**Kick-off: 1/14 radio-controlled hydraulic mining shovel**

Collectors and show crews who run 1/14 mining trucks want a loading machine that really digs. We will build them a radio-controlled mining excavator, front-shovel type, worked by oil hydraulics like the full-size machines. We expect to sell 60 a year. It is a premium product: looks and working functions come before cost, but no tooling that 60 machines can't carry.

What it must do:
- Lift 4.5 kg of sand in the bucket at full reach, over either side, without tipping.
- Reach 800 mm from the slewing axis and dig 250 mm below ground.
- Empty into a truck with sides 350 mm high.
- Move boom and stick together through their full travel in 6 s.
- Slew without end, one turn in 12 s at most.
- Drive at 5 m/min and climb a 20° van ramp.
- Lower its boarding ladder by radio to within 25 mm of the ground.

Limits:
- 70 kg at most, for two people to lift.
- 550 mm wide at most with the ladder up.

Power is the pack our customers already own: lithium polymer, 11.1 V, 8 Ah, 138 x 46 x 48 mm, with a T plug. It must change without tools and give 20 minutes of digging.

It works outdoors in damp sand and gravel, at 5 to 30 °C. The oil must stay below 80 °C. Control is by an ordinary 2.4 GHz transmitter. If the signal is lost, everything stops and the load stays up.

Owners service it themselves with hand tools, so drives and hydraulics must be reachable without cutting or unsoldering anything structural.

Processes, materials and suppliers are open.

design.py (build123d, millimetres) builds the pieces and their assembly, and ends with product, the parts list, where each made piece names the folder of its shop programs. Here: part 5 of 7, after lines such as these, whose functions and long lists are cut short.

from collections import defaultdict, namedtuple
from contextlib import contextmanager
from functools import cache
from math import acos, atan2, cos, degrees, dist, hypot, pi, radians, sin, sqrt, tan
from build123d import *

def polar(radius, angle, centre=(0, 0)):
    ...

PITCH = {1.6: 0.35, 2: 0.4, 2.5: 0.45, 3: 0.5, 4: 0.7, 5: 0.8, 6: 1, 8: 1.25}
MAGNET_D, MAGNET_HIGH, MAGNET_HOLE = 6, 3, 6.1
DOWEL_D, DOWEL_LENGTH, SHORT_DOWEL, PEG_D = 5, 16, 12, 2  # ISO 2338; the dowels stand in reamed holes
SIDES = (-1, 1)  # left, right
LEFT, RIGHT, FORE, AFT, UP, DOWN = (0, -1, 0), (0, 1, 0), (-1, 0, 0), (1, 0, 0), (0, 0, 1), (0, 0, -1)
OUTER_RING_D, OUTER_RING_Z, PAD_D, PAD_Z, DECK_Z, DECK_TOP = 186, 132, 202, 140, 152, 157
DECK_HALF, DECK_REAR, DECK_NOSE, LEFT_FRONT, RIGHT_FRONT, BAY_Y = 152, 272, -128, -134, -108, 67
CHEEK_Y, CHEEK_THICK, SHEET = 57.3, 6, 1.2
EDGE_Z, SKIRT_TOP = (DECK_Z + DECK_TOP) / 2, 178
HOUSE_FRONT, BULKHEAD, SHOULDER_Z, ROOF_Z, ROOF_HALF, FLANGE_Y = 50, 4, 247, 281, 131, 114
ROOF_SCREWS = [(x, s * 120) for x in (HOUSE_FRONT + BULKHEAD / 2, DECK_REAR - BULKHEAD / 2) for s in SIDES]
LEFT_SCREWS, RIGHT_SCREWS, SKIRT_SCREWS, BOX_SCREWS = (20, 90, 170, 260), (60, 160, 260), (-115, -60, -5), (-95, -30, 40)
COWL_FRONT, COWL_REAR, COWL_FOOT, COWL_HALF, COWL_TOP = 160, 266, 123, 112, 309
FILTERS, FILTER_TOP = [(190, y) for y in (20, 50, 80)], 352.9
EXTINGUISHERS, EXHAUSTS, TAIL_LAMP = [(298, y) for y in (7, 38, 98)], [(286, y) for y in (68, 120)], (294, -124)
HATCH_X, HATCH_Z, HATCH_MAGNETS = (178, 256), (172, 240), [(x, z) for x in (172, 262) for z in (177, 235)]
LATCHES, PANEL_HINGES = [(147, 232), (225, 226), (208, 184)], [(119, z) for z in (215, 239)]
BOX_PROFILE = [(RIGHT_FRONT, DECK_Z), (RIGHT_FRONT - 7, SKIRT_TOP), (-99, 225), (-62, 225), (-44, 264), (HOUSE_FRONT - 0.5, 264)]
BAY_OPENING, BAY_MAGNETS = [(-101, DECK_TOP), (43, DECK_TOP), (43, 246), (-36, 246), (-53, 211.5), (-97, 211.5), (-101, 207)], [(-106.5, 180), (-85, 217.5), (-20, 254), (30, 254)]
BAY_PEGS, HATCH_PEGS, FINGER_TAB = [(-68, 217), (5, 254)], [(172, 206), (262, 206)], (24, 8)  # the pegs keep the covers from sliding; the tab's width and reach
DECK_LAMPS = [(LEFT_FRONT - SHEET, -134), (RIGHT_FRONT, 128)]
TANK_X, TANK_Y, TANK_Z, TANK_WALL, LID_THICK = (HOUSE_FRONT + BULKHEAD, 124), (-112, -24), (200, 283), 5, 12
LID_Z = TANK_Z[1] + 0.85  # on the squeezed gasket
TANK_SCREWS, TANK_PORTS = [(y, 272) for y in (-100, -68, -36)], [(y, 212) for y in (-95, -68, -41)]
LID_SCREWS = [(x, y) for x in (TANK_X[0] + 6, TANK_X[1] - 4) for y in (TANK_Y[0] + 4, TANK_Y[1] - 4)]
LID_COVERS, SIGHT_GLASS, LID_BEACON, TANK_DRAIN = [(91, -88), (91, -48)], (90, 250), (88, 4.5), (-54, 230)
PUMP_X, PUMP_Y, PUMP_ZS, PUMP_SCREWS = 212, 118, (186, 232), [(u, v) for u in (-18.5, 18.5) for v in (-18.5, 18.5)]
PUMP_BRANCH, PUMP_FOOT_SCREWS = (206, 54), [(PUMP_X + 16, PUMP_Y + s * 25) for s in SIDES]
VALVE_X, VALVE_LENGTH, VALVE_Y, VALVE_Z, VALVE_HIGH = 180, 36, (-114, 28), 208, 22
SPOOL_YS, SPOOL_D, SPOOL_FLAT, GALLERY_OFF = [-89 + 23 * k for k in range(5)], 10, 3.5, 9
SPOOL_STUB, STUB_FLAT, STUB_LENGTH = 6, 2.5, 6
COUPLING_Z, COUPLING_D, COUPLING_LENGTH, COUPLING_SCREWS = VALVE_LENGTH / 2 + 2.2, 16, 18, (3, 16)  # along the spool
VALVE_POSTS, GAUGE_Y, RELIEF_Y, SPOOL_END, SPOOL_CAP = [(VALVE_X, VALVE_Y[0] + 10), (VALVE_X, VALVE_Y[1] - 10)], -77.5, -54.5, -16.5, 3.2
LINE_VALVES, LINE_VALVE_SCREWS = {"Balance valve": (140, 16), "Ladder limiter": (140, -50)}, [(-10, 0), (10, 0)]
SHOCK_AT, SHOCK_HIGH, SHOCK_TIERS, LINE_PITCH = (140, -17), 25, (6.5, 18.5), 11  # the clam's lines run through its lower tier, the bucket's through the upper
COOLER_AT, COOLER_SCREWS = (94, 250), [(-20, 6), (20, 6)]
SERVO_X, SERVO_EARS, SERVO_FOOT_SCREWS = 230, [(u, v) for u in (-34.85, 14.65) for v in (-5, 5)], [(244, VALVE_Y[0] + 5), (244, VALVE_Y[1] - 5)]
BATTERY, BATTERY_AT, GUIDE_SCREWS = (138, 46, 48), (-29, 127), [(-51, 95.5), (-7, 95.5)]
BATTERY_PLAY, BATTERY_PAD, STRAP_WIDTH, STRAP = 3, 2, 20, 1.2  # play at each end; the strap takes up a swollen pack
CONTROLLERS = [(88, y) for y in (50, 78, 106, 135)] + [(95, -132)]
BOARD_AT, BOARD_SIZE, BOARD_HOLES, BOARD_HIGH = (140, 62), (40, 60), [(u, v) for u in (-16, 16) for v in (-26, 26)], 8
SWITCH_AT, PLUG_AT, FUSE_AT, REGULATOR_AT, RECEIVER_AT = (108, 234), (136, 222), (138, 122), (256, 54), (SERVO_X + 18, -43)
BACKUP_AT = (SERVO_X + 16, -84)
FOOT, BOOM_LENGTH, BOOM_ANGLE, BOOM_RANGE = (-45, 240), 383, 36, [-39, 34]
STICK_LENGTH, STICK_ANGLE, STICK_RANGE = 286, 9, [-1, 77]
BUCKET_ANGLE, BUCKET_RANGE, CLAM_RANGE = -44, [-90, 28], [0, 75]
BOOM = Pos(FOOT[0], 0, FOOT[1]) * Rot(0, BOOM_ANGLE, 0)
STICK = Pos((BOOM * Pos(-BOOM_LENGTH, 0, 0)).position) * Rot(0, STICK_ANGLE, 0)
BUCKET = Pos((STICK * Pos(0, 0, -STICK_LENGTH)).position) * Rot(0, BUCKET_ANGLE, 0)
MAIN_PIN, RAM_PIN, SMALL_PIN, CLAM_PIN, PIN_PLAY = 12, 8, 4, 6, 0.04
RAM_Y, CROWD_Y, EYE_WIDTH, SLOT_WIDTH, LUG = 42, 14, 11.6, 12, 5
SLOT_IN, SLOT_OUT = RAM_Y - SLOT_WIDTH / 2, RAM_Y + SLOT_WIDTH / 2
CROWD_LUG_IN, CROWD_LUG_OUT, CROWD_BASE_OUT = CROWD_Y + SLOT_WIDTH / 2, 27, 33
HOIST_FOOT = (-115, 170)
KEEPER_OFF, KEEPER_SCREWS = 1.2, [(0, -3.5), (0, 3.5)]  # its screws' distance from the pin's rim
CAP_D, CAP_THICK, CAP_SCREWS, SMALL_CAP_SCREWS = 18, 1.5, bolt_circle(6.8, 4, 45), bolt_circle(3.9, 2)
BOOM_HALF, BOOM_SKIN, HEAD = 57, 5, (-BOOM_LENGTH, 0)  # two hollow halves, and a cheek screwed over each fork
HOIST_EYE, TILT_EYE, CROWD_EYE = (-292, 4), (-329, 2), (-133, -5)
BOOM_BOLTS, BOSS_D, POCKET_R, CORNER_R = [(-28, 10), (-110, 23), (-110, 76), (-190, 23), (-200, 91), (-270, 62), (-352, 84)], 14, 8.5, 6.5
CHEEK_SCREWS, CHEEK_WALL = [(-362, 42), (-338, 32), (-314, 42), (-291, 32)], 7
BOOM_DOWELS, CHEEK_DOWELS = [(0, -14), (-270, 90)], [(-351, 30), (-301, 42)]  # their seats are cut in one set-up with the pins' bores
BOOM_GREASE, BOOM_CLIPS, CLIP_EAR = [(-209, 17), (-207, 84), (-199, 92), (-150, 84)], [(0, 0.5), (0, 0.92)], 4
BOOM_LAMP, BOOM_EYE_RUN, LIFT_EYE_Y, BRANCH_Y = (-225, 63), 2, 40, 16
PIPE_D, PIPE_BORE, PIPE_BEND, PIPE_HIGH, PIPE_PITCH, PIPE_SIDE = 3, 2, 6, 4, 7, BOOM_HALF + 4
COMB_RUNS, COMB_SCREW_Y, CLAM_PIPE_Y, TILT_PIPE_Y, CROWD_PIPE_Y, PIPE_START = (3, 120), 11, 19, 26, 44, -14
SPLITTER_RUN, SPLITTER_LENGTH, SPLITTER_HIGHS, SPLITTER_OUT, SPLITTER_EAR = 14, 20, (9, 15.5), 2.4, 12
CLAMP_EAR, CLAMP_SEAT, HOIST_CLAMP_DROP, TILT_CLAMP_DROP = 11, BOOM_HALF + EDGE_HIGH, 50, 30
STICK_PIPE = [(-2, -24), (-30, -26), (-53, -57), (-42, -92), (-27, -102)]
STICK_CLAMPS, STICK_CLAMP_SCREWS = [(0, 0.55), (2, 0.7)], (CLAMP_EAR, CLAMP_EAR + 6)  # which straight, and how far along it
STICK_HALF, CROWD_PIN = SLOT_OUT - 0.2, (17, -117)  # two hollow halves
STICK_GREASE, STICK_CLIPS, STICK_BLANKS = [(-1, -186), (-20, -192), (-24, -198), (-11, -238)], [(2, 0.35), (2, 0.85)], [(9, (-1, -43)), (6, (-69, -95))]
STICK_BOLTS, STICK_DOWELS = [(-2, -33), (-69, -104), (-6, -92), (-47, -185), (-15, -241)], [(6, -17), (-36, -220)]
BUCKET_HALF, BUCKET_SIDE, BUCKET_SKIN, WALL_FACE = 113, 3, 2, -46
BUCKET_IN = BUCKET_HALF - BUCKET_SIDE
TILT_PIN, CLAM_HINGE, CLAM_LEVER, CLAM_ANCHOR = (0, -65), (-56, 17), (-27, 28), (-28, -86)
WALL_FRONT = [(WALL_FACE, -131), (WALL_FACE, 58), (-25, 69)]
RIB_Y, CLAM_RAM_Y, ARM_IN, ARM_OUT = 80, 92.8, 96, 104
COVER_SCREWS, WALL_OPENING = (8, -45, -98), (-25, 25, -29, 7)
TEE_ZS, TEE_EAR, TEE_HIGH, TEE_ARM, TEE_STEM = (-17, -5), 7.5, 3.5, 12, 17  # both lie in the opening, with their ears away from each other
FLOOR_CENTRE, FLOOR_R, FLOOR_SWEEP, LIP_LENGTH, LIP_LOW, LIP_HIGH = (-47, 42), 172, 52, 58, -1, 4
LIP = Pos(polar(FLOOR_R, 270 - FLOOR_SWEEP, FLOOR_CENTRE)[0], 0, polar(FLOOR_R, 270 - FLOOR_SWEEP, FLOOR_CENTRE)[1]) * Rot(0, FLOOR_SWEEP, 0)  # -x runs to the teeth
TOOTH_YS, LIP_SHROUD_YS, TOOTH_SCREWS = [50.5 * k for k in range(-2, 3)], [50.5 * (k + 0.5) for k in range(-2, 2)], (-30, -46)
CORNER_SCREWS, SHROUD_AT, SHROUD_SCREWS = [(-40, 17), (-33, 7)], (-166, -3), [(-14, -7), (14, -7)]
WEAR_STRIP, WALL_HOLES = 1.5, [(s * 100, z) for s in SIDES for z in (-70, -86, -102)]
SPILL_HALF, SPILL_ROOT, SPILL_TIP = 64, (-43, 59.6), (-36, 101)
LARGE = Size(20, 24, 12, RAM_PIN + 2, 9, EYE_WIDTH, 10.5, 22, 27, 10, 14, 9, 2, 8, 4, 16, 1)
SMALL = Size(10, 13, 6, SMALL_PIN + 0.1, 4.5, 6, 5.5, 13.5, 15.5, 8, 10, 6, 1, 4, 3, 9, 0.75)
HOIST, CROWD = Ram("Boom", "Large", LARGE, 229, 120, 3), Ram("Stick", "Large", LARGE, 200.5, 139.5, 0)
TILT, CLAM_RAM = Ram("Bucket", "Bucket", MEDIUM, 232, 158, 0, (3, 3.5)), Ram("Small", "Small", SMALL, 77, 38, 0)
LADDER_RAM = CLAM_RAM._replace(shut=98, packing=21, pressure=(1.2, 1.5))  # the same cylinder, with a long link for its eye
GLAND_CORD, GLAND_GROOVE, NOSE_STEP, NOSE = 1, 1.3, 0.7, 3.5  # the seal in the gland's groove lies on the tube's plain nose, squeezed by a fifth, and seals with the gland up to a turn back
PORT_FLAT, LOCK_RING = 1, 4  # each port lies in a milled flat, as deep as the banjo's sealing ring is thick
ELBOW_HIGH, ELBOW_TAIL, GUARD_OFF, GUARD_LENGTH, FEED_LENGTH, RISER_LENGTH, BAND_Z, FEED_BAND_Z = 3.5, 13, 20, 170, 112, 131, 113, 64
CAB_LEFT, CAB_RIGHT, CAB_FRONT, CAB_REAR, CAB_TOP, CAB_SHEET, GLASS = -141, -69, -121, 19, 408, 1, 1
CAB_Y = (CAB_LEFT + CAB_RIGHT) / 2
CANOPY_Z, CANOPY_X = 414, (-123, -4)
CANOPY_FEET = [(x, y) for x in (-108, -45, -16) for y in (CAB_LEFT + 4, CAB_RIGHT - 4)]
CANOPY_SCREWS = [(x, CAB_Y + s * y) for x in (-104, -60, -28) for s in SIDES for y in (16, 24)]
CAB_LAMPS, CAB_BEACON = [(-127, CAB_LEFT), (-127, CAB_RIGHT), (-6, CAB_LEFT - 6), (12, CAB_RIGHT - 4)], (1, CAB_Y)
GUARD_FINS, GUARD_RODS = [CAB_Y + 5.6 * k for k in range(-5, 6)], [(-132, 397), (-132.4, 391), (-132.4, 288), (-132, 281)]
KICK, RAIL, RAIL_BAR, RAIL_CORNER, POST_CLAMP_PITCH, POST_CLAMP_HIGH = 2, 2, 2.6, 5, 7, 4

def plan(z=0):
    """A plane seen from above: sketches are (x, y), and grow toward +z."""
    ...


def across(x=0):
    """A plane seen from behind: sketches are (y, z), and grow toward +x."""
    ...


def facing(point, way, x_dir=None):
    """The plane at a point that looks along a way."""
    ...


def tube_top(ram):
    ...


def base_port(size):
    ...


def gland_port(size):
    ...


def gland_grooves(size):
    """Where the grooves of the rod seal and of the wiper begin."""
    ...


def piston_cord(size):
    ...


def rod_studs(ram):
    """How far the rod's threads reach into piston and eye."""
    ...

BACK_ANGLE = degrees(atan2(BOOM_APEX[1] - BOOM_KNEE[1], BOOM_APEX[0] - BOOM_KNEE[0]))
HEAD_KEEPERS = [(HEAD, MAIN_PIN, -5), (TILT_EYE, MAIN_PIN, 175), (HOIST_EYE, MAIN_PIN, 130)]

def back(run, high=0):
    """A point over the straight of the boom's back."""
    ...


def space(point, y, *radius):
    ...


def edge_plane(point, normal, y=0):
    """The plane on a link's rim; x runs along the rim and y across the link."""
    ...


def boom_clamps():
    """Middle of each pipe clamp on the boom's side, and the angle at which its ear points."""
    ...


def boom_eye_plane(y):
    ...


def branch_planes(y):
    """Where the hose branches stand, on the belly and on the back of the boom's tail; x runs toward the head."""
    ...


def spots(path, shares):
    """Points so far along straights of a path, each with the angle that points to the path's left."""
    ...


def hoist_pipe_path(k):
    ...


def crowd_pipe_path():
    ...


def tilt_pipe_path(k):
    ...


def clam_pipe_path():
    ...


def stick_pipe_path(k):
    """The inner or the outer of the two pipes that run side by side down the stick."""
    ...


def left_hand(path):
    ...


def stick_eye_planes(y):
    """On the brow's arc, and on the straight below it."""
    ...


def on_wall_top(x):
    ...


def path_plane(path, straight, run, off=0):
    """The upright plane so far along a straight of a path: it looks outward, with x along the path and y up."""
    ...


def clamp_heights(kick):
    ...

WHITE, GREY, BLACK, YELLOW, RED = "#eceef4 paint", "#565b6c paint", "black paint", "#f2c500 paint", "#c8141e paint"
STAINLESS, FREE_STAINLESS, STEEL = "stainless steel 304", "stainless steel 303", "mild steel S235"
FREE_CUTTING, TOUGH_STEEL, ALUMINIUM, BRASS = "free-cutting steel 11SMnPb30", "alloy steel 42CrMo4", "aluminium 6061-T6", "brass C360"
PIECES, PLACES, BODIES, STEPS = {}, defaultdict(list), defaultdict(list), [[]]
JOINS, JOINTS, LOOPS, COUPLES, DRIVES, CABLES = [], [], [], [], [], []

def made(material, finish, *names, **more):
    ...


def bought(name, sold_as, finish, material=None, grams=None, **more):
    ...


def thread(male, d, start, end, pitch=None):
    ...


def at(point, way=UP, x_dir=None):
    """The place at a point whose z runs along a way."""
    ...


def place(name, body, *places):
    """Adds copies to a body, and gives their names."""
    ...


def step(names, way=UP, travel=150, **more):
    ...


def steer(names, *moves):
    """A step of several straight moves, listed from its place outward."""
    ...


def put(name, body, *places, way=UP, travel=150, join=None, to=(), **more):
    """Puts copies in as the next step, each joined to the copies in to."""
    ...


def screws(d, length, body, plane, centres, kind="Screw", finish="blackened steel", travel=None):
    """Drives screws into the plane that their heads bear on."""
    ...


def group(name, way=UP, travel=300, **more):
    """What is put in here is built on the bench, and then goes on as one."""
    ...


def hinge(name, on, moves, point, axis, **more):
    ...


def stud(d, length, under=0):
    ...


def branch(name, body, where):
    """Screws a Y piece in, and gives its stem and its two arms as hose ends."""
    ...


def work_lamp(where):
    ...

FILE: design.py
def build_station(hoses):
    made(ALUMINIUM, WHITE, "Tank", "Tank lid")
    made("rubber NBR", "black rubber", "Tank gasket")
    made(STEEL, BLACK, "Pump bracket", "Servo bracket", "Battery guide")
    made(BRASS, "brass", "Valve block")
    made(FREE_STAINLESS, "stainless steel", "Spool", "Spool cap")
    made("FR4", "green", "Light board")
    bought("Spool seal", "ORING 7x1.5", "black rubber NBR")
    bought("Filler plug", "breather plug M8 with strainer", "nickel", "brass", 9, threads=stud(8, 12))
    bought("Oil probe", "oil temperature probe M8 with sealing ring, NTC 10k", "nickel", "brass", 10, threads=stud(8, 12))
    bought("Sight glass", "oil level glass M8 with sealing ring", "brass", "brass", 4, threads=stud(8, 5))
    bought("Gallery plug", "screw plug M8 with sealing ring", "brass", "brass", 6, threads=stud(8, 8))
    bought("Hose fitting", "straight hose fitting M5 with sealing ring and knurled sleeve, hose 4, 8 MPa", "brass", "brass", 3, threads=stud(5, 5))
    bought("Main fitting", "straight hose fitting M8 with sealing ring and knurled sleeve, hose 6, 8 MPa", "brass", "brass", 8, threads=stud(8, 8))
    bought("Suction fitting", "straight hose fitting M8 with sealing ring, knurled sleeve for hose 6 and sintered finger filter of 40 microns", "brass", "brass", 13, threads=stud(8, 8))
    bought("Hose branch", "Y piece with three knurled sleeves for hose 4 and stud M3, for model hydraulics, 8 MPa", "brass", "brass", 7, threads=stud(3, 4))
    bought("Pump branch", "Y piece with knurled sleeves, stem hose 6, arms hose 4, and stud M3, for model hydraulics, 8 MPa", "brass", "brass", 12, threads=stud(3, 4))
    bought("Relief valve", "adjustable relief valve M8 with sealing ring, outlet hose 6, for model hydraulics, set to 4 MPa, 5 MPa at full flow", "brass", "brass", 30, threads=stud(8, 6))
    bought("Shock valve", "block of four adjustable port relief valves with make-up check valves and a drain, hose 4, for model hydraulics, set to 4.5 MPa", "aluminium", "aluminium", 75)
    bought("Spool coupling", "Oldham coupling 16 x 18, bore 6 and servo spline 25T, set screws M2, 1.6 N m, offset up to 1 mm", "aluminium", "aluminium", 7,
           threads=[thread(False, 2, (COUPLING_D / 2, 0, z), (SPOOL_STUB / 2, 0, z)) for z in COUPLING_SCREWS])
    bought("Balance valve", "adjustable counterbalance valve for model hydraulics, hose 4, 8 MPa", "brass", "brass", 70)
    bought("Ladder limiter", "adjustable throttle with cross-port relief valve for model hydraulics, hose 4 in, hose 3 out, set to 1.5 MPa", "brass", "brass", 70)
    bought("Oil cooler", "oil cooler 60 x 56 with guarded fan 12 V 1 W, hose 6, 2 W/K", BLACK, "aluminium", 85, threads=[thread(False, 3, (0, *c), (7, *c)) for c in COOLER_SCREWS])
    bought("Gauge", "pressure gauge 25 mm, 10 MPa, M5 with sealing ring", "steel", "brass", 28, threads=stud(5, 5))
    bought("Pump", "gear pump 0.2 cm3 with check valve, inlet hose 6, outlet hose 4, and brushless motor 4250, 600 r/min per volt, 11.1 V 14 A, 5 MPa", BLACK, "steel", 520, threads=[thread(False, 3, (*c, 0), (*c, 6)) for c in PUMP_SCREWS])
    for name, d, high, grams in (("Valve post", 4, 40, 13), ("Board post", 3, BOARD_HIGH, 2)):
        bought(name, f"male-female hexagon standoff M{d} x {high} + 5, brass", "brass", "brass", grams, threads=[*stud(d, 5), thread(False, d, (0, 0, high), (0, 0, high - 4 * d + 6))])
    for name, finish, material, grams in (("Valve servo", "black plastic", "PA6-GF30", 58.8), ("Valve servo shaft", "brass", "brass", 1.2)):
        bought(name, "digital servo 40 x 20 x 38 with metal gears, 6 V, 1.6 N m", finish, material, grams)
    bought("Battery", "lithium polymer pack 3S 11.1 V 8000 mAh 30C, with balance lead, protection and thermistor", "dark grey plastic", "lithium polymer", 620)
    bought("Battery pad", "self-adhesive foam pad 50 x 40 x 2", "black rubber", "foam", 0.6)
    bought("Battery strap", "hook-and-loop battery strap 20 x 250", "black fabric", "fabric", 4)
    for name in ("Battery socket", "Battery plug"):
        bought(name, "T plug and socket, 60 A", "red plastic", "PA6", 2.5)
    bought("Pump controller", "brushless speed controller 3S 60 A, with bullet sockets and servo plug", RED, "aluminium", 62)
    bought("Drive controller", "reversing brushless speed controller 3S 30 A, limited to 9 A, with bullet sockets and servo plug", BLACK, "aluminium", 36)
    bought("Receiver", "2.4 GHz radio receiver, 16 channels, with failsafe and serial output, 6 V", "black plastic", "ABS", 20)
    bought("Backup pack", "receiver backup pack 6 V 300 mAh, 6 A, with charger and changeover, switches itself off after 1 min", "dark grey plastic", "lithium polymer", 25)
    bought("Servo regulator", "switching regulator module 11.1 V to 6 V, 10 A", "black plastic", "ABS", 22)
    bought("Fuse holder", "fuse box with a midi fuse 60 A and a mini blade fuse for each outlet: 2 x 20 A, 3 x 10 A, 7.5 A and 1 A", "black plastic", "PA6", 60)
    bought("Main switch", "toggle switch 12 V 100 A, bush M12", "black plastic", "PA6", 35, threads=[thread(True, 12, (0, 0, 0), (0, 0, 10), 0.75)])
    bought("Switch nut", "panel nut M12 x 0.75", "nickel", "brass", 1.1, threads=[thread(False, 12, (0, 0, 0), (0, 0, 2.5), 0.75)])

    def fittings(name, planes, travel=8):
        for plane in planes:
            put(name, "house", plane.location, way=plane.z_dir, travel=travel)
        return [("house", plane.offset(11).origin, plane.z_dir) for plane in planes]

    for k, (x, y) in enumerate(CONTROLLERS):
        put("Pump controller" if k in (2, 3) else "Drive controller", "house", Pos(x, y, DECK_TOP), join="glue", to=["Deck-1"])  # these, the regulator and the fuse box stick on foam tape
    put("Servo regulator", "house", at((*REGULATOR_AT, DECK_TOP), UP, RIGHT), join="glue", to=["Deck-1"])
    put("Fuse holder", "house", Pos(*FUSE_AT, DECK_TOP), join="glue", to=["Deck-1"])
    posts = [(BOARD_AT[0] + u, BOARD_AT[1] + v) for u, v in BOARD_HOLES]
    put("Board post", "house", *(Pos(*c, DECK_TOP) for c in posts), travel=10)
    put("Light board", "house", Pos(*BOARD_AT, DECK_TOP + BOARD_HIGH))
    screws(3, 6, "house", plan(DECK_TOP + BOARD_HIGH + 1.6), posts)
    put("Main switch", "house", at((HOUSE_FRONT + BULKHEAD, *SWITCH_AT), FORE), way=AFT, travel=30)
    put("Switch nut", "house", at((HOUSE_FRONT, *SWITCH_AT), FORE), way=FORE, travel=30)
    plug_at = at((HOUSE_FRONT, *PLUG_AT), FORE)
    socket, _ = step(place("Battery socket", "house", plug_at) + place("Battery plug", "house", plug_at), FORE, 30)  # the plug hangs on the pack's leads, and comes and goes with it
    JOINS.append([socket, "Front bulkhead-1", "glue"])
    put("Battery pad", "house", *(Pos(BATTERY_AT[0] + s * 40, BATTERY_AT[1], DECK_TOP) for s in SIDES), join="glue", to=["Deck-1"])
    put("Battery guide", "house", Pos(*BATTERY_AT, DECK_TOP))
    screws(3, 6, "house", plan(DECK_TOP + SHEET), GUIDE_SCREWS)
    put("Oil cooler", "house", Pos(HOUSE_FRONT + BULKHEAD, *COOLER_AT))
    screws(3, 10, "house", facing((HOUSE_FRONT, *COOLER_AT), FORE, LEFT), COOLER_SCREWS)
    for name, (x, y) in LINE_VALVES.items():
        put(name, "house", Pos(x, y, DECK_TOP))
        screws(3, 20, "house", facing((x, y, DECK_TOP + 15), UP), LINE_VALVE_SCREWS)
        for s in SIDES:
            hoses[name, s] = [("house", (x + end * 23, y + s * LINE_PITCH / 2, DECK_TOP + 7.5), (end, 0, 0)) for end in SIDES]
    x, y = SHOCK_AT
    put("Shock valve", "house", Pos(x, y, DECK_TOP))
    screws(3, 30, "house", facing((x, y, DECK_TOP + SHOCK_HIGH), UP), LINE_VALVE_SCREWS)
    for k, z in enumerate(SHOCK_TIERS):
        for s in SIDES:
            hoses["Shock valve", k, s] = [("house", (x + end * 23, y + s * LINE_PITCH / 2, DECK_TOP + z), (end, 0, 0)) for end in SIDES]
    fit_ladder_cylinder(hoses)

    with group("tank"):
        put("Tank", "house", Pos())
        put("Tank gasket", "house", Pos(0, 0, TANK_Z[1]))
        put("Tank lid", "house", Pos(0, 0, LID_Z))
        screws(2.5, 16, "house", plan(LID_Z + LID_THICK - 3), LID_SCREWS, finish="stainless steel")
        for name, centre in zip(("Filler plug", "Oil probe"), LID_COVERS):
            put(name, "house", Pos(*centre, LID_Z + LID_THICK))
        put("Beacon", "house", at((LID_BEACON[0], TANK_Y[0], LID_Z + LID_BEACON[1]), LEFT), way=LEFT, travel=8)
        put("Sight glass", "house", at(space(SIGHT_GLASS, TANK_Y[0]), LEFT), way=LEFT, travel=10)
        hoses["tank"] = fittings("Main fitting", [facing((TANK_X[1], *TANK_PORTS[0]), AFT)]) + fittings("Suction fitting", [facing((TANK_X[1], *c), AFT) for c in TANK_PORTS[1:]], 50)
        hoses["drain"] = fittings("Hose fitting", [facing((TANK_X[1], *TANK_DRAIN), AFT)])[0]
    screws(3, 8, "house", facing((HOUSE_FRONT, 0, 0), FORE, LEFT), [(-y, z) for y, z in TANK_SCREWS])

    with group("pumps"):
        put("Pump bracket", "house", Pos())
        for z in PUMP_ZS:
            put("Pump", "house", at((PUMP_X, PUMP_Y, z), AFT), way=AFT, travel=60)
            screws(3, 8, "house", facing((PUMP_X - 3, PUMP_Y, z), FORE), PUMP_SCREWS)
    screws(4, 8, "house", plan(DECK_TOP + 3), PUMP_FOOT_SCREWS)

    hoses["pump branch"] = branch("Pump branch", "house", at((*PUMP_BRANCH, DECK_TOP), UP, FORE))
    put("Valve post", "house", *(Pos(*c, DECK_TOP) for c in VALVE_POSTS), travel=10)
    with group("valves"):
        put("Valve block", "house", Pos(VALVE_X, 0, VALVE_Z))
        for s, way in ((1, UP), (-1, DOWN)):
            hoses["valve", s] = fittings("Hose fitting", [facing((VALVE_X, y, VALVE_Z + s * VALVE_HIGH / 2), way) for y in SPOOL_YS])
        hoses["mains"] = fittings("Main fitting", [facing((VALVE_X + s * GALLERY_OFF, VALVE_Y[k], VALVE_Z), (0, 2 * k - 1, 0)) for s, k in ((-1, 1), (1, 1), (1, 0))])
        put("Gallery plug", "house", at((VALVE_X - GALLERY_OFF, VALVE_Y[0], VALVE_Z), LEFT), way=LEFT, travel=10)
        put("Relief valve", "house", at((VALVE_X - GALLERY_OFF, RELIEF_Y, VALVE_Z + VALVE_HIGH / 2), UP, FORE), travel=10)
        put("Gauge", "house", Pos(VALVE_X - GALLERY_OFF, GAUGE_Y, VALVE_Z + VALVE_HIGH / 2), travel=10)
        valves = ("ladder valve", "clam valve", "bucket valve", "stick valve", "boom valve")
        for name, y in zip(valves, SPOOL_YS):
            centre = at((VALVE_X, y, VALVE_Z), AFT, UP)
            with group(name, AFT, 50):
                put("Spool", name, centre)
                put("Spool seal", name, centre * Pos(0, 0, VALVE_LENGTH / 2 - 2.5), way=FORE, travel=45)
            end = facing((VALVE_X + SPOOL_END, y, VALVE_Z), FORE)
            put("Spool seal", name, end.offset(-1).location, way=FORE, travel=8)
            put("Spool cap", name, end.location, way=FORE, travel=8)
            screws(3, 8, name, end.offset(SPOOL_CAP), [(0, 0)])
            put("Spool coupling", name, centre * Pos(0, 0, COUPLING_Z), way=AFT, travel=10)
            screws(2, 4, name, plan(VALVE_Z + STUB_FLAT + 4), [(VALVE_X + COUPLING_Z + COUPLING_SCREWS[0], y)], "Set screw", travel=12)
            hinge(name, "house", name, centre.position, AFT, range=[-60, 60])
        with group("servos", AFT, 30):
            put("Servo bracket", "house", Pos())
            for name, y in zip(valves, SPOOL_YS):
                ears = facing((SERVO_X, y, VALVE_Z), FORE, UP)
                servo = step(place("Valve servo", "house", ears.location) + place("Valve servo shaft", name, ears.location), FORE, 40)
                screws(3, 6, "house", ears.offset(2.5), SERVO_EARS)
                DRIVES.append({"joint": name, "by": servo, "rated": 0.7, "peak": 1.6, "speed": 360})
    screws(4, 30, "house", plan(VALVE_Z + VALVE_HIGH / 2), VALVE_POSTS)
    screws(3, 8, "house", plan(DECK_TOP + 3), SERVO_FOOT_SCREWS)
    for name, y in zip(valves, SPOOL_YS):  # last, with block and bracket tight and the servos centred
        screws(2, 4, name, plan(VALVE_Z + 6.95), [(VALVE_X + COUPLING_Z + COUPLING_SCREWS[1], y)], "Set screw", travel=12)
    put("Receiver", "house", Pos(*RECEIVER_AT, VALVE_Z + 10.1), join="glue", to=["Valve servo-3"])  # hook-and-loop tape
    put("Backup pack", "house", Pos(*BACKUP_AT, VALVE_Z + 10.1), join="glue", to=["Valve servo-1"])  # the same tape

def build_covers():
    made(STAINLESS, WHITE, "Left panel", "Right panel", "Roof", "Battery hood", "Outer hood side", "Inner hood side")
    made(STEEL, WHITE, "Pump hatch", "Battery door")
    bought("Magnet", f"MAGNET {MAGNET_D}x{MAGNET_HIGH}", "nickel")
    made(STAINLESS, GREY, "Cowl", "Cowl end")
    made(STAINLESS, "stainless steel", "Exhaust")
    made(ALUMINIUM, BLACK, "Air filter")
    made(ALUMINIUM, RED, "Extinguisher", threads=[thread(True, 4, (0, 0, -6), (0, 0, -1.2))])
    made("resin", "black plastic", "Door latch")
    made("resin", "light grey plastic", "Panel hinge")
    for name, finish, grams in (("Work lamp", "black plastic", 1), ("Lamp lens", "white plastic", 0.1)):
        bought(name, "LED work lamp 1/14, 5 V 0.1 W, stud M2", finish, "ABS", grams, **({"threads": stud(2, 3)} if grams == 1 else {}))
    bought("Deck lamp", "flat LED lamp 8 x 8, 5 V 0.1 W", "white plastic", "PC", 0.2)
    bought("Beacon", "amber LED beacon 1/14, 5 V 0.1 W, stud M3", "#ff9a10 plastic", "PC", 2, threads=stud(3, 3))

    right = lambda off: facing((0, DECK_HALF + off, 0), RIGHT)
    magnets = lambda centres, sheet: put("Magnet", "house", *(at(space(c, DECK_HALF + SHEET), LEFT) for c in centres), way=RIGHT, travel=6, join="glue", to=sheet)

    def cover(name, holders, pegs):
        with group(name.lower(), RIGHT):
            sheet = put(name, "house", Pos(0, DECK_HALF + SHEET, 0))
            put("Cover peg", "house", *(at(space(c, DECK_HALF + 2 * SHEET), LEFT) for c in pegs), way=LEFT, travel=6, join="solder", to=sheet)
        JOINS.extend([*sheet, magnet, "magnet"] for magnet in holders)

    bought("Cover peg", f"ISO2338 {PEG_D}x5", "steel")
    panel = put("Right panel", "house", Pos(), way=RIGHT)
    screws(2, 6, "house", right(SHEET), [(x, -EDGE_Z) for x in RIGHT_SCREWS])
    cover("Pump hatch", magnets(HATCH_MAGNETS, panel), HATCH_PEGS)
    panel = put("Left panel", "house", Pos(), way=LEFT)
    put("Door latch", "house", *(at(space(c, -DECK_HALF - SHEET), LEFT) for c in LATCHES), way=LEFT, travel=10, join="glue", to=panel)
    put("Panel hinge", "house", *(at(space(c, -DECK_HALF - SHEET), LEFT) for c in PANEL_HINGES), way=LEFT, travel=10, join="glue", to=panel)
    with group("battery hood"):
        hood = put("Battery hood", "house", Pos())
        frame = put("Outer hood side", "house", Pos(0, DECK_HALF + SHEET / 2, 0), way=RIGHT, join="weld", to=hood)
        put("Inner hood side", "house", Pos(0, BAY_Y + SHEET / 2, 0), way=LEFT, join="weld", to=hood)
    screws(2, 6, "house", right(SHEET), [(x, -EDGE_Z) for x in BOX_SCREWS])
    pack = put("Battery", "house", Pos(*BATTERY_AT, DECK_TOP + BATTERY_PAD), way=RIGHT)
    strap = place("Battery strap", "house", Pos(*BATTERY_AT, DECK_TOP))
    STEPS[-1].append({"put": strap, "in_place": "tied"})
    JOINS.extend([*strap, held, "tie"] for held in (*pack, "Battery guide-1"))
    cover("Battery door", magnets(BAY_MAGNETS, frame), BAY_PEGS)
    (x0, z0), (x1, z1) = BOX_PROFILE[:2]
    nose = facing(((x0 + x1) / 2, DECK_LAMPS[1][1], (z0 + z1) / 2), (z0 - z1, 0, x1 - x0), RIGHT).offset(SHEET)
    put("Deck lamp", "house", nose.location, way=nose.z_dir, travel=10, join="glue", to=hood)
    with group("roof"):
        roof = put("Roof", "house", Pos())
        ends = put("Cowl end", "house", *(Pos(x, 0, 0) for x in (COWL_FRONT + 17, COWL_REAR - 2)), join="weld", to=roof)
        put("Cowl", "house", Pos(), join="weld", to=ends)
        put("Air filter", "house", *(Pos(*c, COWL_TOP) for c in FILTERS))
        screws(3, 8, "house", facing((0, 0, COWL_TOP - SHEET), DOWN), [(x, -y) for x, y in FILTERS], travel=40)
    screws(2, 8, "house", plan(ROOF_Z + SHEET), ROOF_SCREWS)
    put("Extinguisher", "house", *(Pos(*c, ROOF_Z) for c in EXTINGUISHERS), travel=10)
    put("Exhaust", "house", *(Pos(*c, ROOF_Z) for c in EXHAUSTS), travel=15, join="glue", to=["Counterweight-1"])
    step(work_lamp(at((*TAIL_LAMP, ROOF_Z), UP, FORE)), UP, 6)


def point(frame, centre, y=0):
    return (frame * Pos(*space(centre, y))).position


def flank(frame, centre, y, angle=0, way=None):
    """The plane on the side of a link that looks outward (or along way), with x turned by an angle."""
    return facing(point(frame, centre, y), way or (0, 1 if y > 0 else -1, 0), point(frame, polar(1, angle)) - frame.position)


def local(plane, frame, centres):
    """Points of a link's side view, as that plane sees them."""
    return [tuple(plane.to_local_coords(point(frame, c)))[:2] for c in centres]


def keep(body, frame, centre, d, angle, y):
    plane = flank(frame, polar(d / 2 + KEEPER_OFF + 0.8, angle, centre), y, angle)
    put("Keeper", body, plane.location, way=plane.z_dir, travel=5)
    screws(1.6, 5, body, plane.offset(1.2), KEEPER_SCREWS)


def cap_pin(name, body, frame, centre, y, holes=CAP_SCREWS, length=5):
    plane = flank(frame, centre, y)
    put(name, body, plane.location, way=plane.z_dir, travel=36)
    screws(1.6, length, body, plane.offset(CAP_THICK), holes)


def clip_line(body, frame, path, shares, y):
    for middle, ear in spots(path, shares):
        plane = flank(frame, middle, y, ear)
        put("Line clip", body, plane.location, way=plane.z_dir, travel=5)
        screws(1.6, 4, body, plane.offset(1), [(CLIP_EAR, 0)], finish="stainless steel")


def bush(name, body, seat, plane, length):
    put(name, body, plane.offset(-length).location, way=plane.z_dir, travel=20, join="press", to=seat)


def dowel(body, frame, centres, left_half):
    put("Dowel", body, *(at(point(frame, c, -DOWEL_LENGTH / 2), RIGHT) for c in centres), way=RIGHT, travel=12, join="press", to=left_half)


def bolt_halves(body, frame, centres, width, right_half):
    """Draws a link's halves together, and shuts the bolts' holes flush."""
    heads = flank(frame, (0, 0), 30)
    screws(4, 40, body, heads, local(heads, frame, centres), travel=80)
    put("Bolt plug", body, *(at(point(frame, c, width), LEFT) for c in centres), way=RIGHT, travel=8, join="press", to=right_half)


def fit_port(ram, barrel, where, gland, band):
    """The fitting on a port, with its pipe if it has one; gives the end that the hose goes on."""
    way = where.x_axis.direction
    small = ram.size is SMALL
    elbow = put("Small port elbow" if small else "Port elbow", barrel, where, way=where.z_axis.direction, travel=15)
    mouth = (where * (Pos(9, 0, 2.6) if small else Pos(ELBOW_TAIL, 0, ELBOW_HIGH))).position
    if ram is not CROWD or not gland:
        return barrel, mouth, way
    start = at(mouth - way * 5, way)
    with group(f"feed {len(PLACES['Hose ferrule'])}", way, 6):
        feed = put("Feed pipe", barrel, start)
        end = ferrule(barrel, feed, start * Pos(0, 0, FEED_LENGTH))
    JOINS.append([*feed, *elbow, "crimp"])  # the elbow's sleeve squeezes a cutting ring onto the pipe
    JOINS.append([*feed, *band, "solder"])
    return end


def fit_relief(barrel, base_at, gland_at):
    """A bucket cylinder's elbow, riser pipe and relief valve go on as one; gives the hose ends of its base side and its rod side."""
    up = base_at.x_axis.direction
    with group(f"relief {len(PLACES['Riser pipe'])}", base_at.z_axis.direction, 15):
        elbow = put("Port elbow", barrel, base_at)
        riser = put("Riser pipe", barrel, base_at * at((ELBOW_TAIL - 5, 0, ELBOW_HIGH), AFT), way=up, travel=8, join="crimp", to=elbow)  # cutting rings at both ends
        put("Bucket relief valve", barrel, gland_at, way=up, travel=8, join="crimp", to=riser)
    return [(barrel, (gland_at * Pos(30, s * 4, 18.5)).position, -up) for s in SIDES]


def build_ram(ram, label, base, end, port, gland_way=None, eye=True):
    """One cylinder from its base pin to its rod pin, with its ports toward port, or a quarter turn on in the bucket's; gives the rod eye's place, tube and piston, and the two hose ends."""
    size, barrel, rod_body = ram.size, f"{label} barrel", f"{label} rod"
    axis, number = (end - base).normalized(), len(PLACES[f"{ram.family} base"])
    frame, length = at(base, axis, port), (end - base).length
    shoulder = length - size.eye_length - ram.packing - ram.stroke - size.head
    seat = put(f"{ram.family} base", barrel, frame)
    tube = put(f"{ram.name} tube", barrel, frame, way=axis, travel=20, join="solder", to=seat)  # silver-brazed with a torch, after which the bore is lapped again
    if size is not SMALL:
        bush("Eye bush", barrel, seat, Plane(frame * at((0, 5, 0), RIGHT)), 10)
    if ram is HOIST:
        collars = [put("Guide collar", barrel, frame * Pos(0, 0, z), way=axis, travel=200, join="solder", to=tube)[0] for z in (58, 164)]
        put("Guard guide", barrel, frame * Pos(0, 0, 52), way=frame.x_axis.direction, join="solder", to=collars)
    ported, band = frame * Rot(0, 0, 90 * (ram is TILT)), []
    if ram in (TILT, CROWD):
        name, z = ("Pipe band", BAND_Z) if ram is TILT else ("Feed band", FEED_BAND_Z)
        band = put(name, barrel, ported * Pos(0, 0, z), way=axis, travel=120, join="solder", to=tube)
    gland = at(base + axis * tube_top(ram), axis, gland_way or ported.x_axis.direction)
    put(f"{ram.family} lock ring", barrel, gland * Pos(0, 0, -size.socket - LOCK_RING), way=axis, travel=20)
    with group(f"{label} piston {number}", axis):
        put(f"{ram.name} rod", rod_body, frame * Pos(0, 0, shoulder))
        piston = put(f"{ram.family} piston", rod_body, frame * Pos(0, 0, shoulder), way=-axis, travel=15)  # anaerobic sealant seals and locks its thread, and locks the eye's; not listed as a join
        put(f"{ram.family} piston seal", rod_body, frame * Pos(0, 0, shoulder - size.piston / 2), way=-axis, travel=15)
    seal_z, wiper_z = gland_grooves(size)
    with group(f"{label} gland {number}", axis, 200):
        put(f"{ram.family} gland", barrel, gland)
        put(f"{ram.family} rod seal", barrel, gland * Pos(0, 0, seal_z + 0.65 * size.cord), way=axis, travel=10)
        put(f"{ram.family} wiper", barrel, gland * Pos(0, 0, wiper_z), way=axis, travel=10)
        put(f"{ram.family} gland seal", barrel, gland * Pos(0, 0, GLAND_GROOVE / 2 - NOSE), way=-axis, travel=12)
    ports = ported * at((size.outside / 2, 0, base_port(size)), AFT, UP), gland * at((size.gland / 2, 0, gland_port(size)), AFT, DOWN)
    ends = fit_relief(barrel, *ports) if ram is TILT else [fit_port(ram, barrel, where, k, band) for k, where in enumerate(ports)]
    if eye:
        fit_rod_eye(ram, label, frame * Pos(0, 0, length))
    return frame * Pos(0, 0, length), tube + piston, ends


def fit_rod_eye(ram, label, frame):
    name = "Ladder link" if ram is LADDER_RAM else "Small rod eye" if ram is CLAM_RAM else "Rod eye"
    eye = put(name, f"{label} rod", frame, way=frame.z_axis.direction, travel=20)
    if ram.size is not SMALL:
        bush("Eye bush", f"{label} rod", eye, Plane(frame * at((0, 5, 0), RIGHT)), 10)


def ram_joints(ram, label, on, to, base, end, parts, count, speed, axis=RIGHT):
    """The force is that of the full bore, or of the ring round the rod in the small cylinders, which work by pulling."""
    length = (end - base).length
    area = count * pi / 4 * (ram.size.bore ** 2 - ram.size.rod ** 2 * (ram.size is SMALL))
    DRIVES.append({"joint": f"{label} stroke", "by": parts, "rated": round(area * ram.pressure[0]), "peak": round(area * ram.pressure[1]), "speed": speed})
    hinge(f"{label} barrel", on, f"{label} barrel", base, axis)
    JOINTS.append({"name": f"{label} stroke", "type": "slide", "on": f"{label} barrel", "moves": f"{label} rod", "at": list(base + (end - base).normalized() * tube_top(ram)),
                   "axis": list((end - base).normalized()), "range": [ram.shut - length, ram.shut + ram.stroke - length]})
    LOOPS.append({"between": [f"{label} rod", to], "at": list(end), "axis": list(axis)})


def fit_pipe(name, body, frame, path, way, to, travel=140):
    """Puts a pipe in, and gives it with the places of its two ends, which look outward."""
    copy = put(name, body, frame, way=way, travel=travel, join="solder", to=to)
    return copy, [frame * at(a[:3], Vector(a[:3]) - Vector(b[:3])) for a, b in (path[:2], path[:-3:-1])]


def ferrule(body, pipe_copy, end):
    put("Hose ferrule", body, end, way=end.z_axis.direction, travel=8, join="solder", to=pipe_copy)
    return body, (end * Pos(0, 0, 9)).position, end.z_axis.direction


def build_boom(hoses):
    halves = []
    for s, hand in zip(SIDES, ("Left", "Right")):
        with group(f"{hand} boom half", (0, s, 0)):
            halves.append(put(f"{hand} boom half", "boom", BOOM))
            pins = [at(point(BOOM, c, s * (SLOT_OUT - SHORT_DOWEL / 2 - 0.5)), (0, s, 0)) for c in CHEEK_DOWELS]
            put("Short dowel", "boom", *pins, way=(0, s, 0), travel=20, join="press", to=halves[-1])
            if s < 0:
                dowel("boom", BOOM, BOOM_DOWELS, halves[-1])
            put(f"{hand} boom cheek", "boom", BOOM, way=(0, s, 0))
            inside = flank(BOOM, (0, 0), s * (SLOT_OUT - CHEEK_WALL), way=(0, -s, 0))
            screws(4, 12, "boom", inside, local(inside, BOOM, CHEEK_SCREWS), travel=60)
            bush("Pivot bush", "boom", halves[-1], flank(BOOM, (0, 0), s * BOOM_HALF), 15)
            eye = BOOM * boom_eye_plane(s * (LIFT_EYE_Y - 4)).location
            put("Lifting eye", "boom", eye, way=eye.z_axis.direction, travel=10, join="glue", to=halves[-1])
    bolt_halves("boom", BOOM, BOOM_BOLTS, BOOM_HALF, halves[-1])

    on_back = lambda run, y=0: BOOM * edge_plane(back(run), BACK_ANGLE - 90, y).location
    up_back, off_back, ears = -on_back(0).x_axis.direction, on_back(0).z_axis.direction, []
    splitter_at = on_back(SPLITTER_RUN + SPLITTER_LENGTH / 2)
    with group("boom pipes", off_back):
        combs = put("Pipe comb", "boom", *(on_back(run) for run in COMB_RUNS))
        splitter = put("Splitter", "boom", splitter_at)
        for s, hand in zip(SIDES, ("Left", "Right")):
            sided = left_hand if s < 0 else list
            copy, ends = fit_pipe(f"{hand} crowd pipe", "boom", BOOM, sided(crowd_pipe_path()), up_back, combs[:1], 24)
            hoses["crowd feed", s], hoses["crowd pipe", s] = (ferrule("boom", copy, end) for end in ends)
            pairs = [[fit_pipe(f"{hand} {level} hoist pipe", "boom", BOOM, sided(hoist_pipe_path(k)), up_back, splitter, 10) for k, level in enumerate(("lower", "upper"))],
                     [fit_pipe(f"{hand} {level} tilt pipe", "boom", BOOM, sided(tilt_pipe_path(k)), up_back, combs) for k, level in enumerate(("outer", "inner"))]]
            for line, pair, (middle, ear) in zip(("hoist", "tilt"), pairs, boom_clamps()):
                ears.append(flank(BOOM, middle, s * CLAMP_SEAT, ear))
                put("Boom pipe clamp", "boom", ears[-1].location, way=pair[0][1][1].z_axis.direction, travel=30, join="solder", to=[copy[0] for copy, _ in pair])
                for k, (copy, ends) in enumerate(pair):
                    hoses[f"{line} pipe", s, k] = ferrule("boom", copy, ends[1])
                    if line == "tilt":
                        hoses["tilt feed", s, k] = ferrule("boom", copy, ends[0])
            copy, ends = fit_pipe("Clam pipe", "boom", BOOM * Pos(0, s * CLAM_PIPE_Y, 0), clam_pipe_path(), up_back, combs)
            hoses["clam feed", s], hoses["clam pipe", s] = (ferrule("boom", copy, end) for end in ends)
        for k, high in enumerate(SPLITTER_HIGHS):
            start = on_back(PIPE_START) * at((0, 0, high), FORE)
            hoses["hoist feed", k] = ferrule("boom", put("Splitter pipe", "boom", start, way=-up_back, travel=40, join="solder", to=splitter), start * Rot(180, 0, 0))
    for run in COMB_RUNS:
        screws(2.5, 8, "boom", Plane(on_back(run)).offset(3), [(0, s * COMB_SCREW_Y) for s in SIDES])
    screws(2.5, 8, "boom", Plane(splitter_at).offset(3), [(0, s * SPLITTER_EAR) for s in SIDES])
    for ear in ears:
        screws(2, 6, "boom", ear.offset(2.5), [(CLAMP_EAR, 0)])
    for s in SIDES:
        hoses["crowd branch", s], hoses["tilt branch", s] = (branch("Hose branch", "boom", BOOM * plane.location) for plane in branch_planes(s * BRANCH_Y))
        put("Boom lamp", "boom", flank(BOOM, BOOM_LAMP, s * BOOM_HALF, BOOM_ANGLE + 25).location, way=(0, s, 0), travel=10)
        clip_line("boom", BOOM, BOOM_GREASE, BOOM_CLIPS, s * BOOM_HALF)


def hang_hoist(hoses):
    base, end = point(BOOM, HOIST_EYE), Vector(space(HOIST_FOOT, 0))
    front = (end - base).normalized().cross(Vector(LEFT))
    with group("boom cylinders", front, 120):
        eyes = []
        for s in SIDES:
            with group(f"boom cylinder {s}", (0, s, 0)):
                eye, parts, hoses["hoist ram", s] = build_ram(HOIST, "boom", base + Vector(0, s * RAM_Y), end + Vector(0, s * RAM_Y), front, (0, s, 0), eye=False)
            eyes.append(eye)
        foot_at = at(end, end - base, front) * Pos(0, 0, -LARGE.eye_length - HOIST.packing)
        with group("guard", end - base, 200):
            foot = put("Guard foot", "boom rod", foot_at)
            rails = put("Guard rail", "boom rod", *(foot_at * Pos(0, s * RAM_Y, 0) for s in SIDES), way=front, join="weld", to=foot)
            put("Guard plate", "boom rod", foot_at, way=front, join="weld", to=rails)
        for eye in eyes:
            fit_rod_eye(HOIST, "boom", eye)
    for s in SIDES:
        put("Head pin", "boom", flank(BOOM, HOIST_EYE, s * BOOM_HALF).location, way=(0, s, 0), travel=30)
        keep("boom", BOOM, *HEAD_KEEPERS[2], s * BOOM_HALF)
    return parts, base, end


def build_stick(hoses):
    for s, hand in zip(SIDES, ("Left", "Right")):
        with group(f"{hand} stick half", (0, s, 0)):
            half = put(f"{hand} stick half", "stick", STICK)
            if s < 0:
                dowel("stick", STICK, STICK_DOWELS, half)
            bush("Pivot bush", "stick", half, flank(STICK, (0, 0), s * STICK_HALF), 15)
            bush("Eye bush", "stick", half, flank(STICK, (0, -STICK_LENGTH), s * (RAM_Y + 5)), 10)
            for plane in stick_eye_planes(s * LIFT_EYE_Y):
                put("Lifting eye", "stick", STICK * plane.location, way=(STICK * plane.location).z_axis.direction, travel=10, join="glue", to=half)
    bolt_halves("stick", STICK, STICK_BOLTS, STICK_HALF, half)


def pipe_stick(hoses):
    for s in SIDES:
        ears = [flank(STICK, middle, s * STICK_HALF, ear) for middle, ear in spots(STICK_PIPE, STICK_CLAMPS)]
        with group(f"stick pipes {s}", (0, s, 0), 40):
            clamps = put("Stick pipe clamp", "stick", *(ear.location for ear in ears))
            for k, name in enumerate(("Inner stick pipe", "Outer stick pipe")):
                copy, ends = fit_pipe(name, "stick", STICK * Pos(0, s * PIPE_SIDE, 0), stick_pipe_path(k), (0, s, 0), clamps, 20)
                hoses["stick inlet", s, k], hoses["stick outlet", s, k] = (ferrule("stick", copy, end) for end in ends)
        for ear in ears:
            screws(2, 6, "stick", ear.offset(2.5), [(run, 0) for run in STICK_CLAMP_SCREWS])
        clip_line("stick", STICK, STICK_GREASE, STICK_CLIPS, s * STICK_HALF)


def build_bucket(hoses):
    rear, upward = BUCKET.x_axis.direction, BUCKET.z_axis.direction
    beside = lambda *ys: [BUCKET * Pos(0, y, 0) for y in ys]
    both = lambda *ys: beside(*(s * y for y in ys for s in SIDES))
    weld = lambda name, body, places, to, way: put(name, body, *places, way=way, join="weld", to=to)
    front = put("Wall front", "bucket", BUCKET)
    weld("Wall rib", "bucket", both(RIB_Y + LUG / 2), front, rear - upward)
    skin = weld("Wall rear", "bucket", [BUCKET], front, rear - upward)
    lugs = weld("Bucket lug", "bucket", both(SLOT_IN - LUG / 2, SLOT_OUT + LUG / 2), skin, rear)
    for k, s in enumerate(SIDES):
        weld("Tip stop", "bucket", beside(s * RAM_Y), skin + lugs[k::2], rear)
    weld("Hinge lug", "bucket", both(ARM_IN - 2.2, ARM_OUT + 2.2), front, -rear)
    weld("Wall wear plate", "bucket", [BUCKET], front, -rear)
    guard = weld("Spill guard", "bucket", [BUCKET], front, upward)
    weld("Spill gusset", "bucket", beside(1 - SPILL_HALF, 0, SPILL_HALF - 1), front + guard, upward + rear)
    top = degrees(atan2(WALL_FRONT[2][1] - WALL_FRONT[1][1], WALL_FRONT[2][0] - WALL_FRONT[1][0])) + 90
    weld("Wall eye", "bucket", [BUCKET * edge_plane(on_wall_top(-34.5), top, s * y).location for s in SIDES for y in (72, 98)], front, upward)
    for s in SIDES:
        plate = weld("Wall side", "bucket", beside(s * (BUCKET_HALF - BUCKET_SIDE / 2)), front, (0, s, 0))
        weld("Wall doubler", "bucket", beside(s * (BUCKET_HALF + 0.75)), plate, (0, s, 0))
        weld("Anchor doubler", "bucket", beside(s * (BUCKET_HALF + 0.5)), plate, (0, s, 0))
    bought("Clam tee", "T piece with an ear and three knurled sleeves, stem hose 4, arms hose 3, for model hydraulics, 8 MPa", "brass", "brass", 6)
    for s, z in zip(SIDES, TEE_ZS):  # after welding, straight through the opening
        seat = BUCKET * at((WALL_FACE + BUCKET_SKIN, 0, z), AFT, (0, 0, s))
        put("Clam tee", "bucket", seat, way=rear, travel=45)
        screws(2, 4, "bucket", Plane(seat).offset(2.5), [(TEE_EAR, 0)], travel=45)
        middle = (seat * Pos(0, 0, TEE_HIGH)).position
        hoses["clam tee", s] = [("bucket", (seat * Pos(0, 0, TEE_STEM)).position, rear), *(("bucket", middle + Vector(0, t * TEE_ARM), (0, t, 0)) for t in SIDES)]

    with group("clam", -rear):
        floor = put("Clam floor", "clam", BUCKET)
        lip = weld("Clam lip", "clam", [BUCKET * LIP], floor, -(BUCKET * LIP).x_axis.direction)
        weld("Floor wear plate", "clam", [BUCKET], floor, DOWN)
        arms = []
        for s in SIDES:
            with group(f"clam side {s}", (0, s, 0)):
                plate = put("Clam side", "clam", *beside(s * (BUCKET_HALF - BUCKET_SIDE / 2)))
                weld("Side wear plate", "clam", beside(s * (BUCKET_HALF + 0.4)), plate, (0, s, 0))
                for name in ("Side wear strip", "Heel plate"):
                    weld(name, "clam", beside(s * (BUCKET_HALF + WEAR_STRIP / 2)), plate, (0, s, 0))
                packer = weld("Arm packer", "clam", beside(s * (BUCKET_IN + ARM_OUT) / 2), plate, (0, -s, 0))
                arms.append(weld("Clam arm", "clam", beside(s * (ARM_IN + ARM_OUT) / 2), packer, (0, -s, 0)))
            JOINS.extend([*plate, other, "weld"] for other in floor + lip)
        for s, arm in zip(SIDES, arms):
            bush("Clam bush", "clam", arm, flank(BUCKET, CLAM_HINGE, s * (ARM_IN + 1), way=(0, -s, 0)), 6)
        edge = BUCKET * LIP
        for name, ys in (("Tooth", TOOTH_YS), ("Lip shroud", LIP_SHROUD_YS)):
            put(name, "clam", *(edge * Pos(0, y, 0) for y in ys), way=-edge.x_axis.direction, travel=50)
            screws(2.5, 6, "clam", Plane(edge * at((0, 0, LIP_LOW - 1.55), DOWN)), [(x, y) for x in TOOTH_SCREWS for y in ys])
        for s in SIDES:
            put("Corner shroud", "clam", edge * Pos(0, s * (BUCKET_HALF + 2), 0), way=(0, s, 0))
            face = flank(edge, (0, 0), s * (BUCKET_HALF + 4))
            screws(2, 8, "clam", face, local(face, edge, CORNER_SCREWS))
            shroud = BUCKET * Pos(*space(SHROUD_AT, 0))
            put("Side shroud", "clam", shroud * Pos(0, s * (BUCKET_HALF - BUCKET_SIDE / 2), 0), way=upward, travel=30)
            face = flank(shroud, (0, 0), s * (BUCKET_HALF + 3))
            screws(2, 8, "clam", face, local(face, shroud, SHROUD_SCREWS))
    hinge("clam", "bucket", "clam", point(BUCKET, CLAM_HINGE), RIGHT, range=CLAM_RANGE, holds_by="load")  # the oil that the valve shuts into its cylinders holds it
    for s, hand in zip(SIDES, ("left", "right")):
        cap_pin("Clam hinge pin", "bucket", BUCKET, CLAM_HINGE, s * (ARM_OUT + 4.2))
        base, end = point(BUCKET, CLAM_ANCHOR, s * CLAM_RAM_Y), point(BUCKET, CLAM_LEVER, s * CLAM_RAM_Y)
        with group(f"{hand} clam cylinder", rear - upward * 0.3, 60):
            _, parts, hoses["clam ram", s] = build_ram(CLAM_RAM, f"{hand} clam", base, end, -rear, (0, s, 0))
        ram_joints(CLAM_RAM, f"{hand} clam", "bucket", "clam", base, end, parts, 1, 25)
        cap_pin("Clam anchor pin", "bucket", BUCKET, CLAM_ANCHOR, s * BUCKET_HALF, length=4)
        cap_pin("Clam lever pin", "clam", BUCKET, CLAM_LEVER, s * ARM_OUT, SMALL_CAP_SCREWS)
        put("Left wall cover" if s < 0 else "Wall cover", "bucket", BUCKET, way=rear - upward * 0.3, travel=60)
        screws(2, 6, "bucket", Plane(BUCKET * across(-16).location), [(s * (RIB_Y + LUG / 2), z) for z in COVER_SCREWS])

def build_attachment(hoses):
    made(ALUMINIUM, WHITE, *(f"{hand} {name}" for hand in ("Left", "Right") for name in ("boom half", "boom cheek", "stick half")))
    made(STEEL, GREY, "Wall front", "Wall rib", "Wall rear", "Bucket lug", "Hinge lug", "Wall wear plate", "Spill guard", "Spill gusset", "Wall eye", "Wall side", "Wall doubler", "Anchor doubler", "Wall cover",
         "Left wall cover", "Clam floor", "Clam lip", "Floor wear plate", "Clam side", "Side wear plate", "Side wear strip", "Heel plate", "Arm packer", "Clam arm", "Guide collar", "Guard foot", "Guard rail", "Guard plate", "Pipe band", "Feed band", "Tip stop")
    made(BRASS, "brass", "Tooth", "Lip shroud", "Corner shroud", "Side shroud")
    made(BRASS, "nickel", "Splitter")
    made("brass C260", YELLOW, "Lifting eye")
    made(STAINLESS, "stainless steel", "Guard guide")
    made(STEEL, "blackened steel", "Keeper")
    made(STEEL, BLACK, "Pipe comb", "Boom pipe clamp")
    made(STEEL, WHITE, "Stick pipe clamp")
    made(FREE_STAINLESS, "stainless steel", "Foot pin", "Stick pin", "Eye spacer", "Head pin", "Lug cap pin", "Clam hinge pin")
    made(TOUGH_STEEL, "nickel", "Lug pin", "Base pin", "Clam anchor pin", "Clam lever pin")  # bent by up to 300 MPa at the relief pressure
    made("copper", "nickel", "Feed pipe", "Riser pipe", "Splitter pipe", "Clam pipe", "Inner stick pipe", "Outer stick pipe",
         *(f"{hand} {name} pipe" for hand in ("Left", "Right") for name in ("lower hoist", "upper hoist", "crowd", "outer tilt", "inner tilt")))
    for ram in (HOIST, CROWD, TILT, CLAM_RAM):
        size, top, length = ram.size, tube_top(ram), ram.stroke + ram.size.head
        studs, relief = rod_studs(ram), 1.6 * PITCH[size.stud]
        made(STEEL, GREY, f"{ram.family} base")
        made(STEEL, GREY, f"{ram.name} tube", threads=[thread(True, size.outside, (0, 0, top - NOSE), (0, 0, top - size.socket - LOCK_RING - 1), size.pitch)])
        made(BRASS, GREY, f"{ram.family} gland", threads=[thread(False, size.outside, (0, 0, -size.socket), (0, 0, -NOSE), size.pitch)])
        made(BRASS, GREY, f"{ram.family} lock ring", threads=[thread(False, size.outside, (0, 0, 0), (0, 0, LOCK_RING), size.pitch)])
        made(BRASS, "brass", f"{ram.family} piston", threads=[thread(False, size.stud, (0, 0, 0), (0, 0, -size.piston))])
        made(FREE_STAINLESS, "stainless steel", f"{ram.name} rod",
             threads=[thread(True, size.stud, (0, 0, -studs[0]), (0, 0, -relief)), thread(True, size.stud, (0, 0, length + studs[1]), (0, 0, length + relief))])
        made(STEEL, GREY, "Small rod eye" if size is SMALL else "Rod eye", threads=[thread(False, size.stud, (0, 0, -size.eye_length), (0, 0, -size.pin / 2))])
        bought(f"{ram.family} piston seal", f"ORING {size.bore - 2 * piston_cord(size):g}x{piston_cord(size):g}", "black rubber NBR")
        bought(f"{ram.family} gland seal", f"ORING {size.outside - 2 * GLAND_CORD}x{GLAND_CORD}", "black rubber NBR")
        bought(f"{ram.family} rod seal", f"ORING {size.rod}x{size.cord}", "black rubber NBR")
        bought(f"{ram.family} wiper", f"miniature wiper ring for a rod of {size.rod}, NBR", "black rubber", "rubber NBR", size.rod / 150)
    for name, size, grams in (("Eye bush", "8 x 10 x 10", 2), ("Pivot bush", "12 x 14 x 15", 4.5), ("Clam bush", "6 x 8 x 6", 1)):
        bought(name, f"wrapped plain bearing bush {size}, bronze", "bronze", "bronze", grams)
    for name, d, hose, grams in (("Port elbow", 4, "hose 4 or pipe 3", 4), ("Small port elbow", 3, "hose 3", 2)):
        bought(name, f"banjo elbow M{d} with captive sealing rings and knurled sleeve, {hose}, for model hydraulics, 8 MPa", "brass", "brass", grams, threads=stud(d, d, PORT_FLAT))
    bought("Line clip", "miniature cable clip for a line of 1.6 and a screw M1.6", "black plastic", "PA6", 0.05)
    bought("Short dowel", f"ISO2338 {DOWEL_D}x{SHORT_DOWEL}", "steel")
    bought("Bolt plug", "flush blanking plug for a hole of 8", "#eceef4 plastic", "HDPE", 0.2)
    bought("Hose ferrule", "solder-on hose nipple with knurled sleeve, pipe 3, hose 4, 8 MPa", "brass", "brass", 1.8)
    bought("Bucket relief valve", "adjustable cross-port relief valve with banjo bolt M4 and sealing rings, hose 4 and pipe 3, set to 3.5 MPa", BLACK, "aluminium", 22, threads=stud(4, 4, PORT_FLAT))
    bought("Boom lamp", "LED floodlight 1/14, 5 V 0.3 W, stud M2", "chrome", "ABS", 4, threads=[thread(True, 2, (0, 0, 0), (0, 0, -5))])

    with group("boom", (-1, 0, 2), 400):
        build_boom(hoses)
        parts, base, end = hang_hoist(hoses)
    put("Foot pin", "house", at(space(FOOT, -CHEEK_Y - CHEEK_THICK), RIGHT), way=LEFT)
    hinge("boom", "house", "boom", space(FOOT, 0), RIGHT, range=BOOM_RANGE, holds_by="load")  # held by the oil in its cylinders, behind the balance valve
    ram_joints(HOIST, "boom", "boom", "house", base, end, parts, 2, 25)
    for s in SIDES:
        keep("house", Pos(), FOOT, MAIN_PIN, 270, s * (CHEEK_Y + CHEEK_THICK))
        cap_pin("Lug cap pin", "house", Pos(), HOIST_FOOT, s * (SLOT_OUT + LUG))

    base, end = point(BOOM, CROWD_EYE), point(STICK, CROWD_PIN)
    for s in SIDES:
        with group(f"stick cylinder {s}", end - base, 240):
            _, parts, hoses["crowd ram", s] = build_ram(CROWD, "stick", base + Vector(0, s * CROWD_Y), end + Vector(0, s * CROWD_Y), DOWN)
    with group("stick", FORE):
        build_stick(hoses)
    put("Stick pin", "boom", at(point(BOOM, HEAD, -BOOM_HALF), RIGHT), way=LEFT)
    hinge("stick", "boom", "stick", point(BOOM, HEAD), RIGHT, range=STICK_RANGE, holds_by="load")  # held by the oil in its cylinders
    ram_joints(CROWD, "stick", "boom", "stick", base, end, parts, 2, 40)
    for s in SIDES:
        keep("boom", BOOM, *HEAD_KEEPERS[0], s * BOOM_HALF)
    pipe_stick(hoses)
    for name, body, frame, centre, angle, out in (("Base pin", "boom", BOOM, CROWD_EYE, 0, CROWD_BASE_OUT), ("Lug pin", "stick", STICK, CROWD_PIN, 235, CROWD_LUG_OUT)):
        put("Eye spacer", body, at(point(frame, centre, SLOT_WIDTH / 2 - CROWD_Y), RIGHT), way=DOWN if body == "boom" else (1, 0, -3), travel=30)
        put(name, body, at(point(frame, centre, -out), RIGHT), way=LEFT, travel=2 * out + 4)
        for s in SIDES:
            keep(body, frame, centre, RAM_PIN, angle, s * out)

    base, end = point(BUCKET, TILT_PIN), point(BOOM, TILT_EYE)
    with group("bucket", base - end):
        build_bucket(hoses)
        for s in SIDES:
            with group(f"bucket cylinder {s}", end - base, 60):
                _, parts, hoses["tilt ram", s] = build_ram(TILT, "bucket", base + Vector(0, s * RAM_Y), end + Vector(0, s * RAM_Y), (s, 0, 0))  # the relief valves hang outside, clear of the boom's cylinders
            cap_pin("Lug cap pin", "bucket", BUCKET, TILT_PIN, s * (SLOT_OUT + LUG))
    hinge("bucket", "stick", "bucket", BUCKET.position, RIGHT, range=BUCKET_RANGE, after={"stick": 40}, holds_by="load")  # held by the oil in its cylinders, whose stroke is set by stick and bucket together
    ram_joints(TILT, "bucket", "bucket", "boom", base, end, parts, 2, 40)
    for s in SIDES:
        cap_pin("Lug cap pin", "bucket", BUCKET, (0, 0), s * (SLOT_OUT + LUG))
        put("Head pin", "boom", flank(BOOM, TILT_EYE, s * BOOM_HALF).location, way=(0, s, 0), travel=30)
        keep("boom", BOOM, *HEAD_KEEPERS[1], s * BOOM_HALF)


def fit_railing(name, path, kick, posts):
    planes = [path_plane(path, *post, KICK) for post in posts]
    put(name, "house", Pos())
    for plane in planes:
        put("Post clamp", "house", *(plane.location * Pos(0, z, 0) for z in clamp_heights(kick)), way=plane.z_dir, travel=8)
        screws(1.6, 6, "house", plane.offset(POST_CLAMP_HIGH), [(s * POST_CLAMP_PITCH / 2, z) for s in SIDES for z in clamp_heights(kick)])


def fit_canopy():
    bought("Canopy nut", "ISO4032 M2", "stainless steel")
    put("Canopy foot", "house", *(Pos(*c, CAB_TOP) for c in CANOPY_FEET), travel=10)
    with group("canopy"):
        frame = put("Canopy frame", "house", Pos())
        fins = put("Guard fin", "house", *(Pos(0, y, 0) for y in GUARD_FINS), way=FORE, join="solder", to=frame)
        put("Guard rod", "house", *(at(space(c, CAB_LEFT - 1), RIGHT) for c in GUARD_RODS), way=LEFT, join="solder", to=[fins[0], fins[-1]])
        for x, y in CAB_LAMPS:
            steer(work_lamp(at((x, y, CANOPY_Z), DOWN, AFT if x < CAB_FRONT else FORE)), (0, 0, -3.5), (0, y - CAB_Y, 0))
        put("Beacon", "house", Pos(*CAB_BEACON, CANOPY_Z + 3), travel=8)
        put("Canopy", "house", Pos())
        screws(1.6, 4, "house", plan(CANOPY_Z + 3 + SHEET), CANOPY_SCREWS, finish="stainless steel")
    screws(2, 12, "house", plan(CANOPY_Z + 3), CANOPY_FEET)
    for x, y in CANOPY_FEET:
        steer(place("Canopy nut", "house", at((x, y, CAB_TOP - CAB_SHEET), DOWN)), (0, 0, -5), (-60 - x, CAB_Y - y, 0), (0, 0, -150))
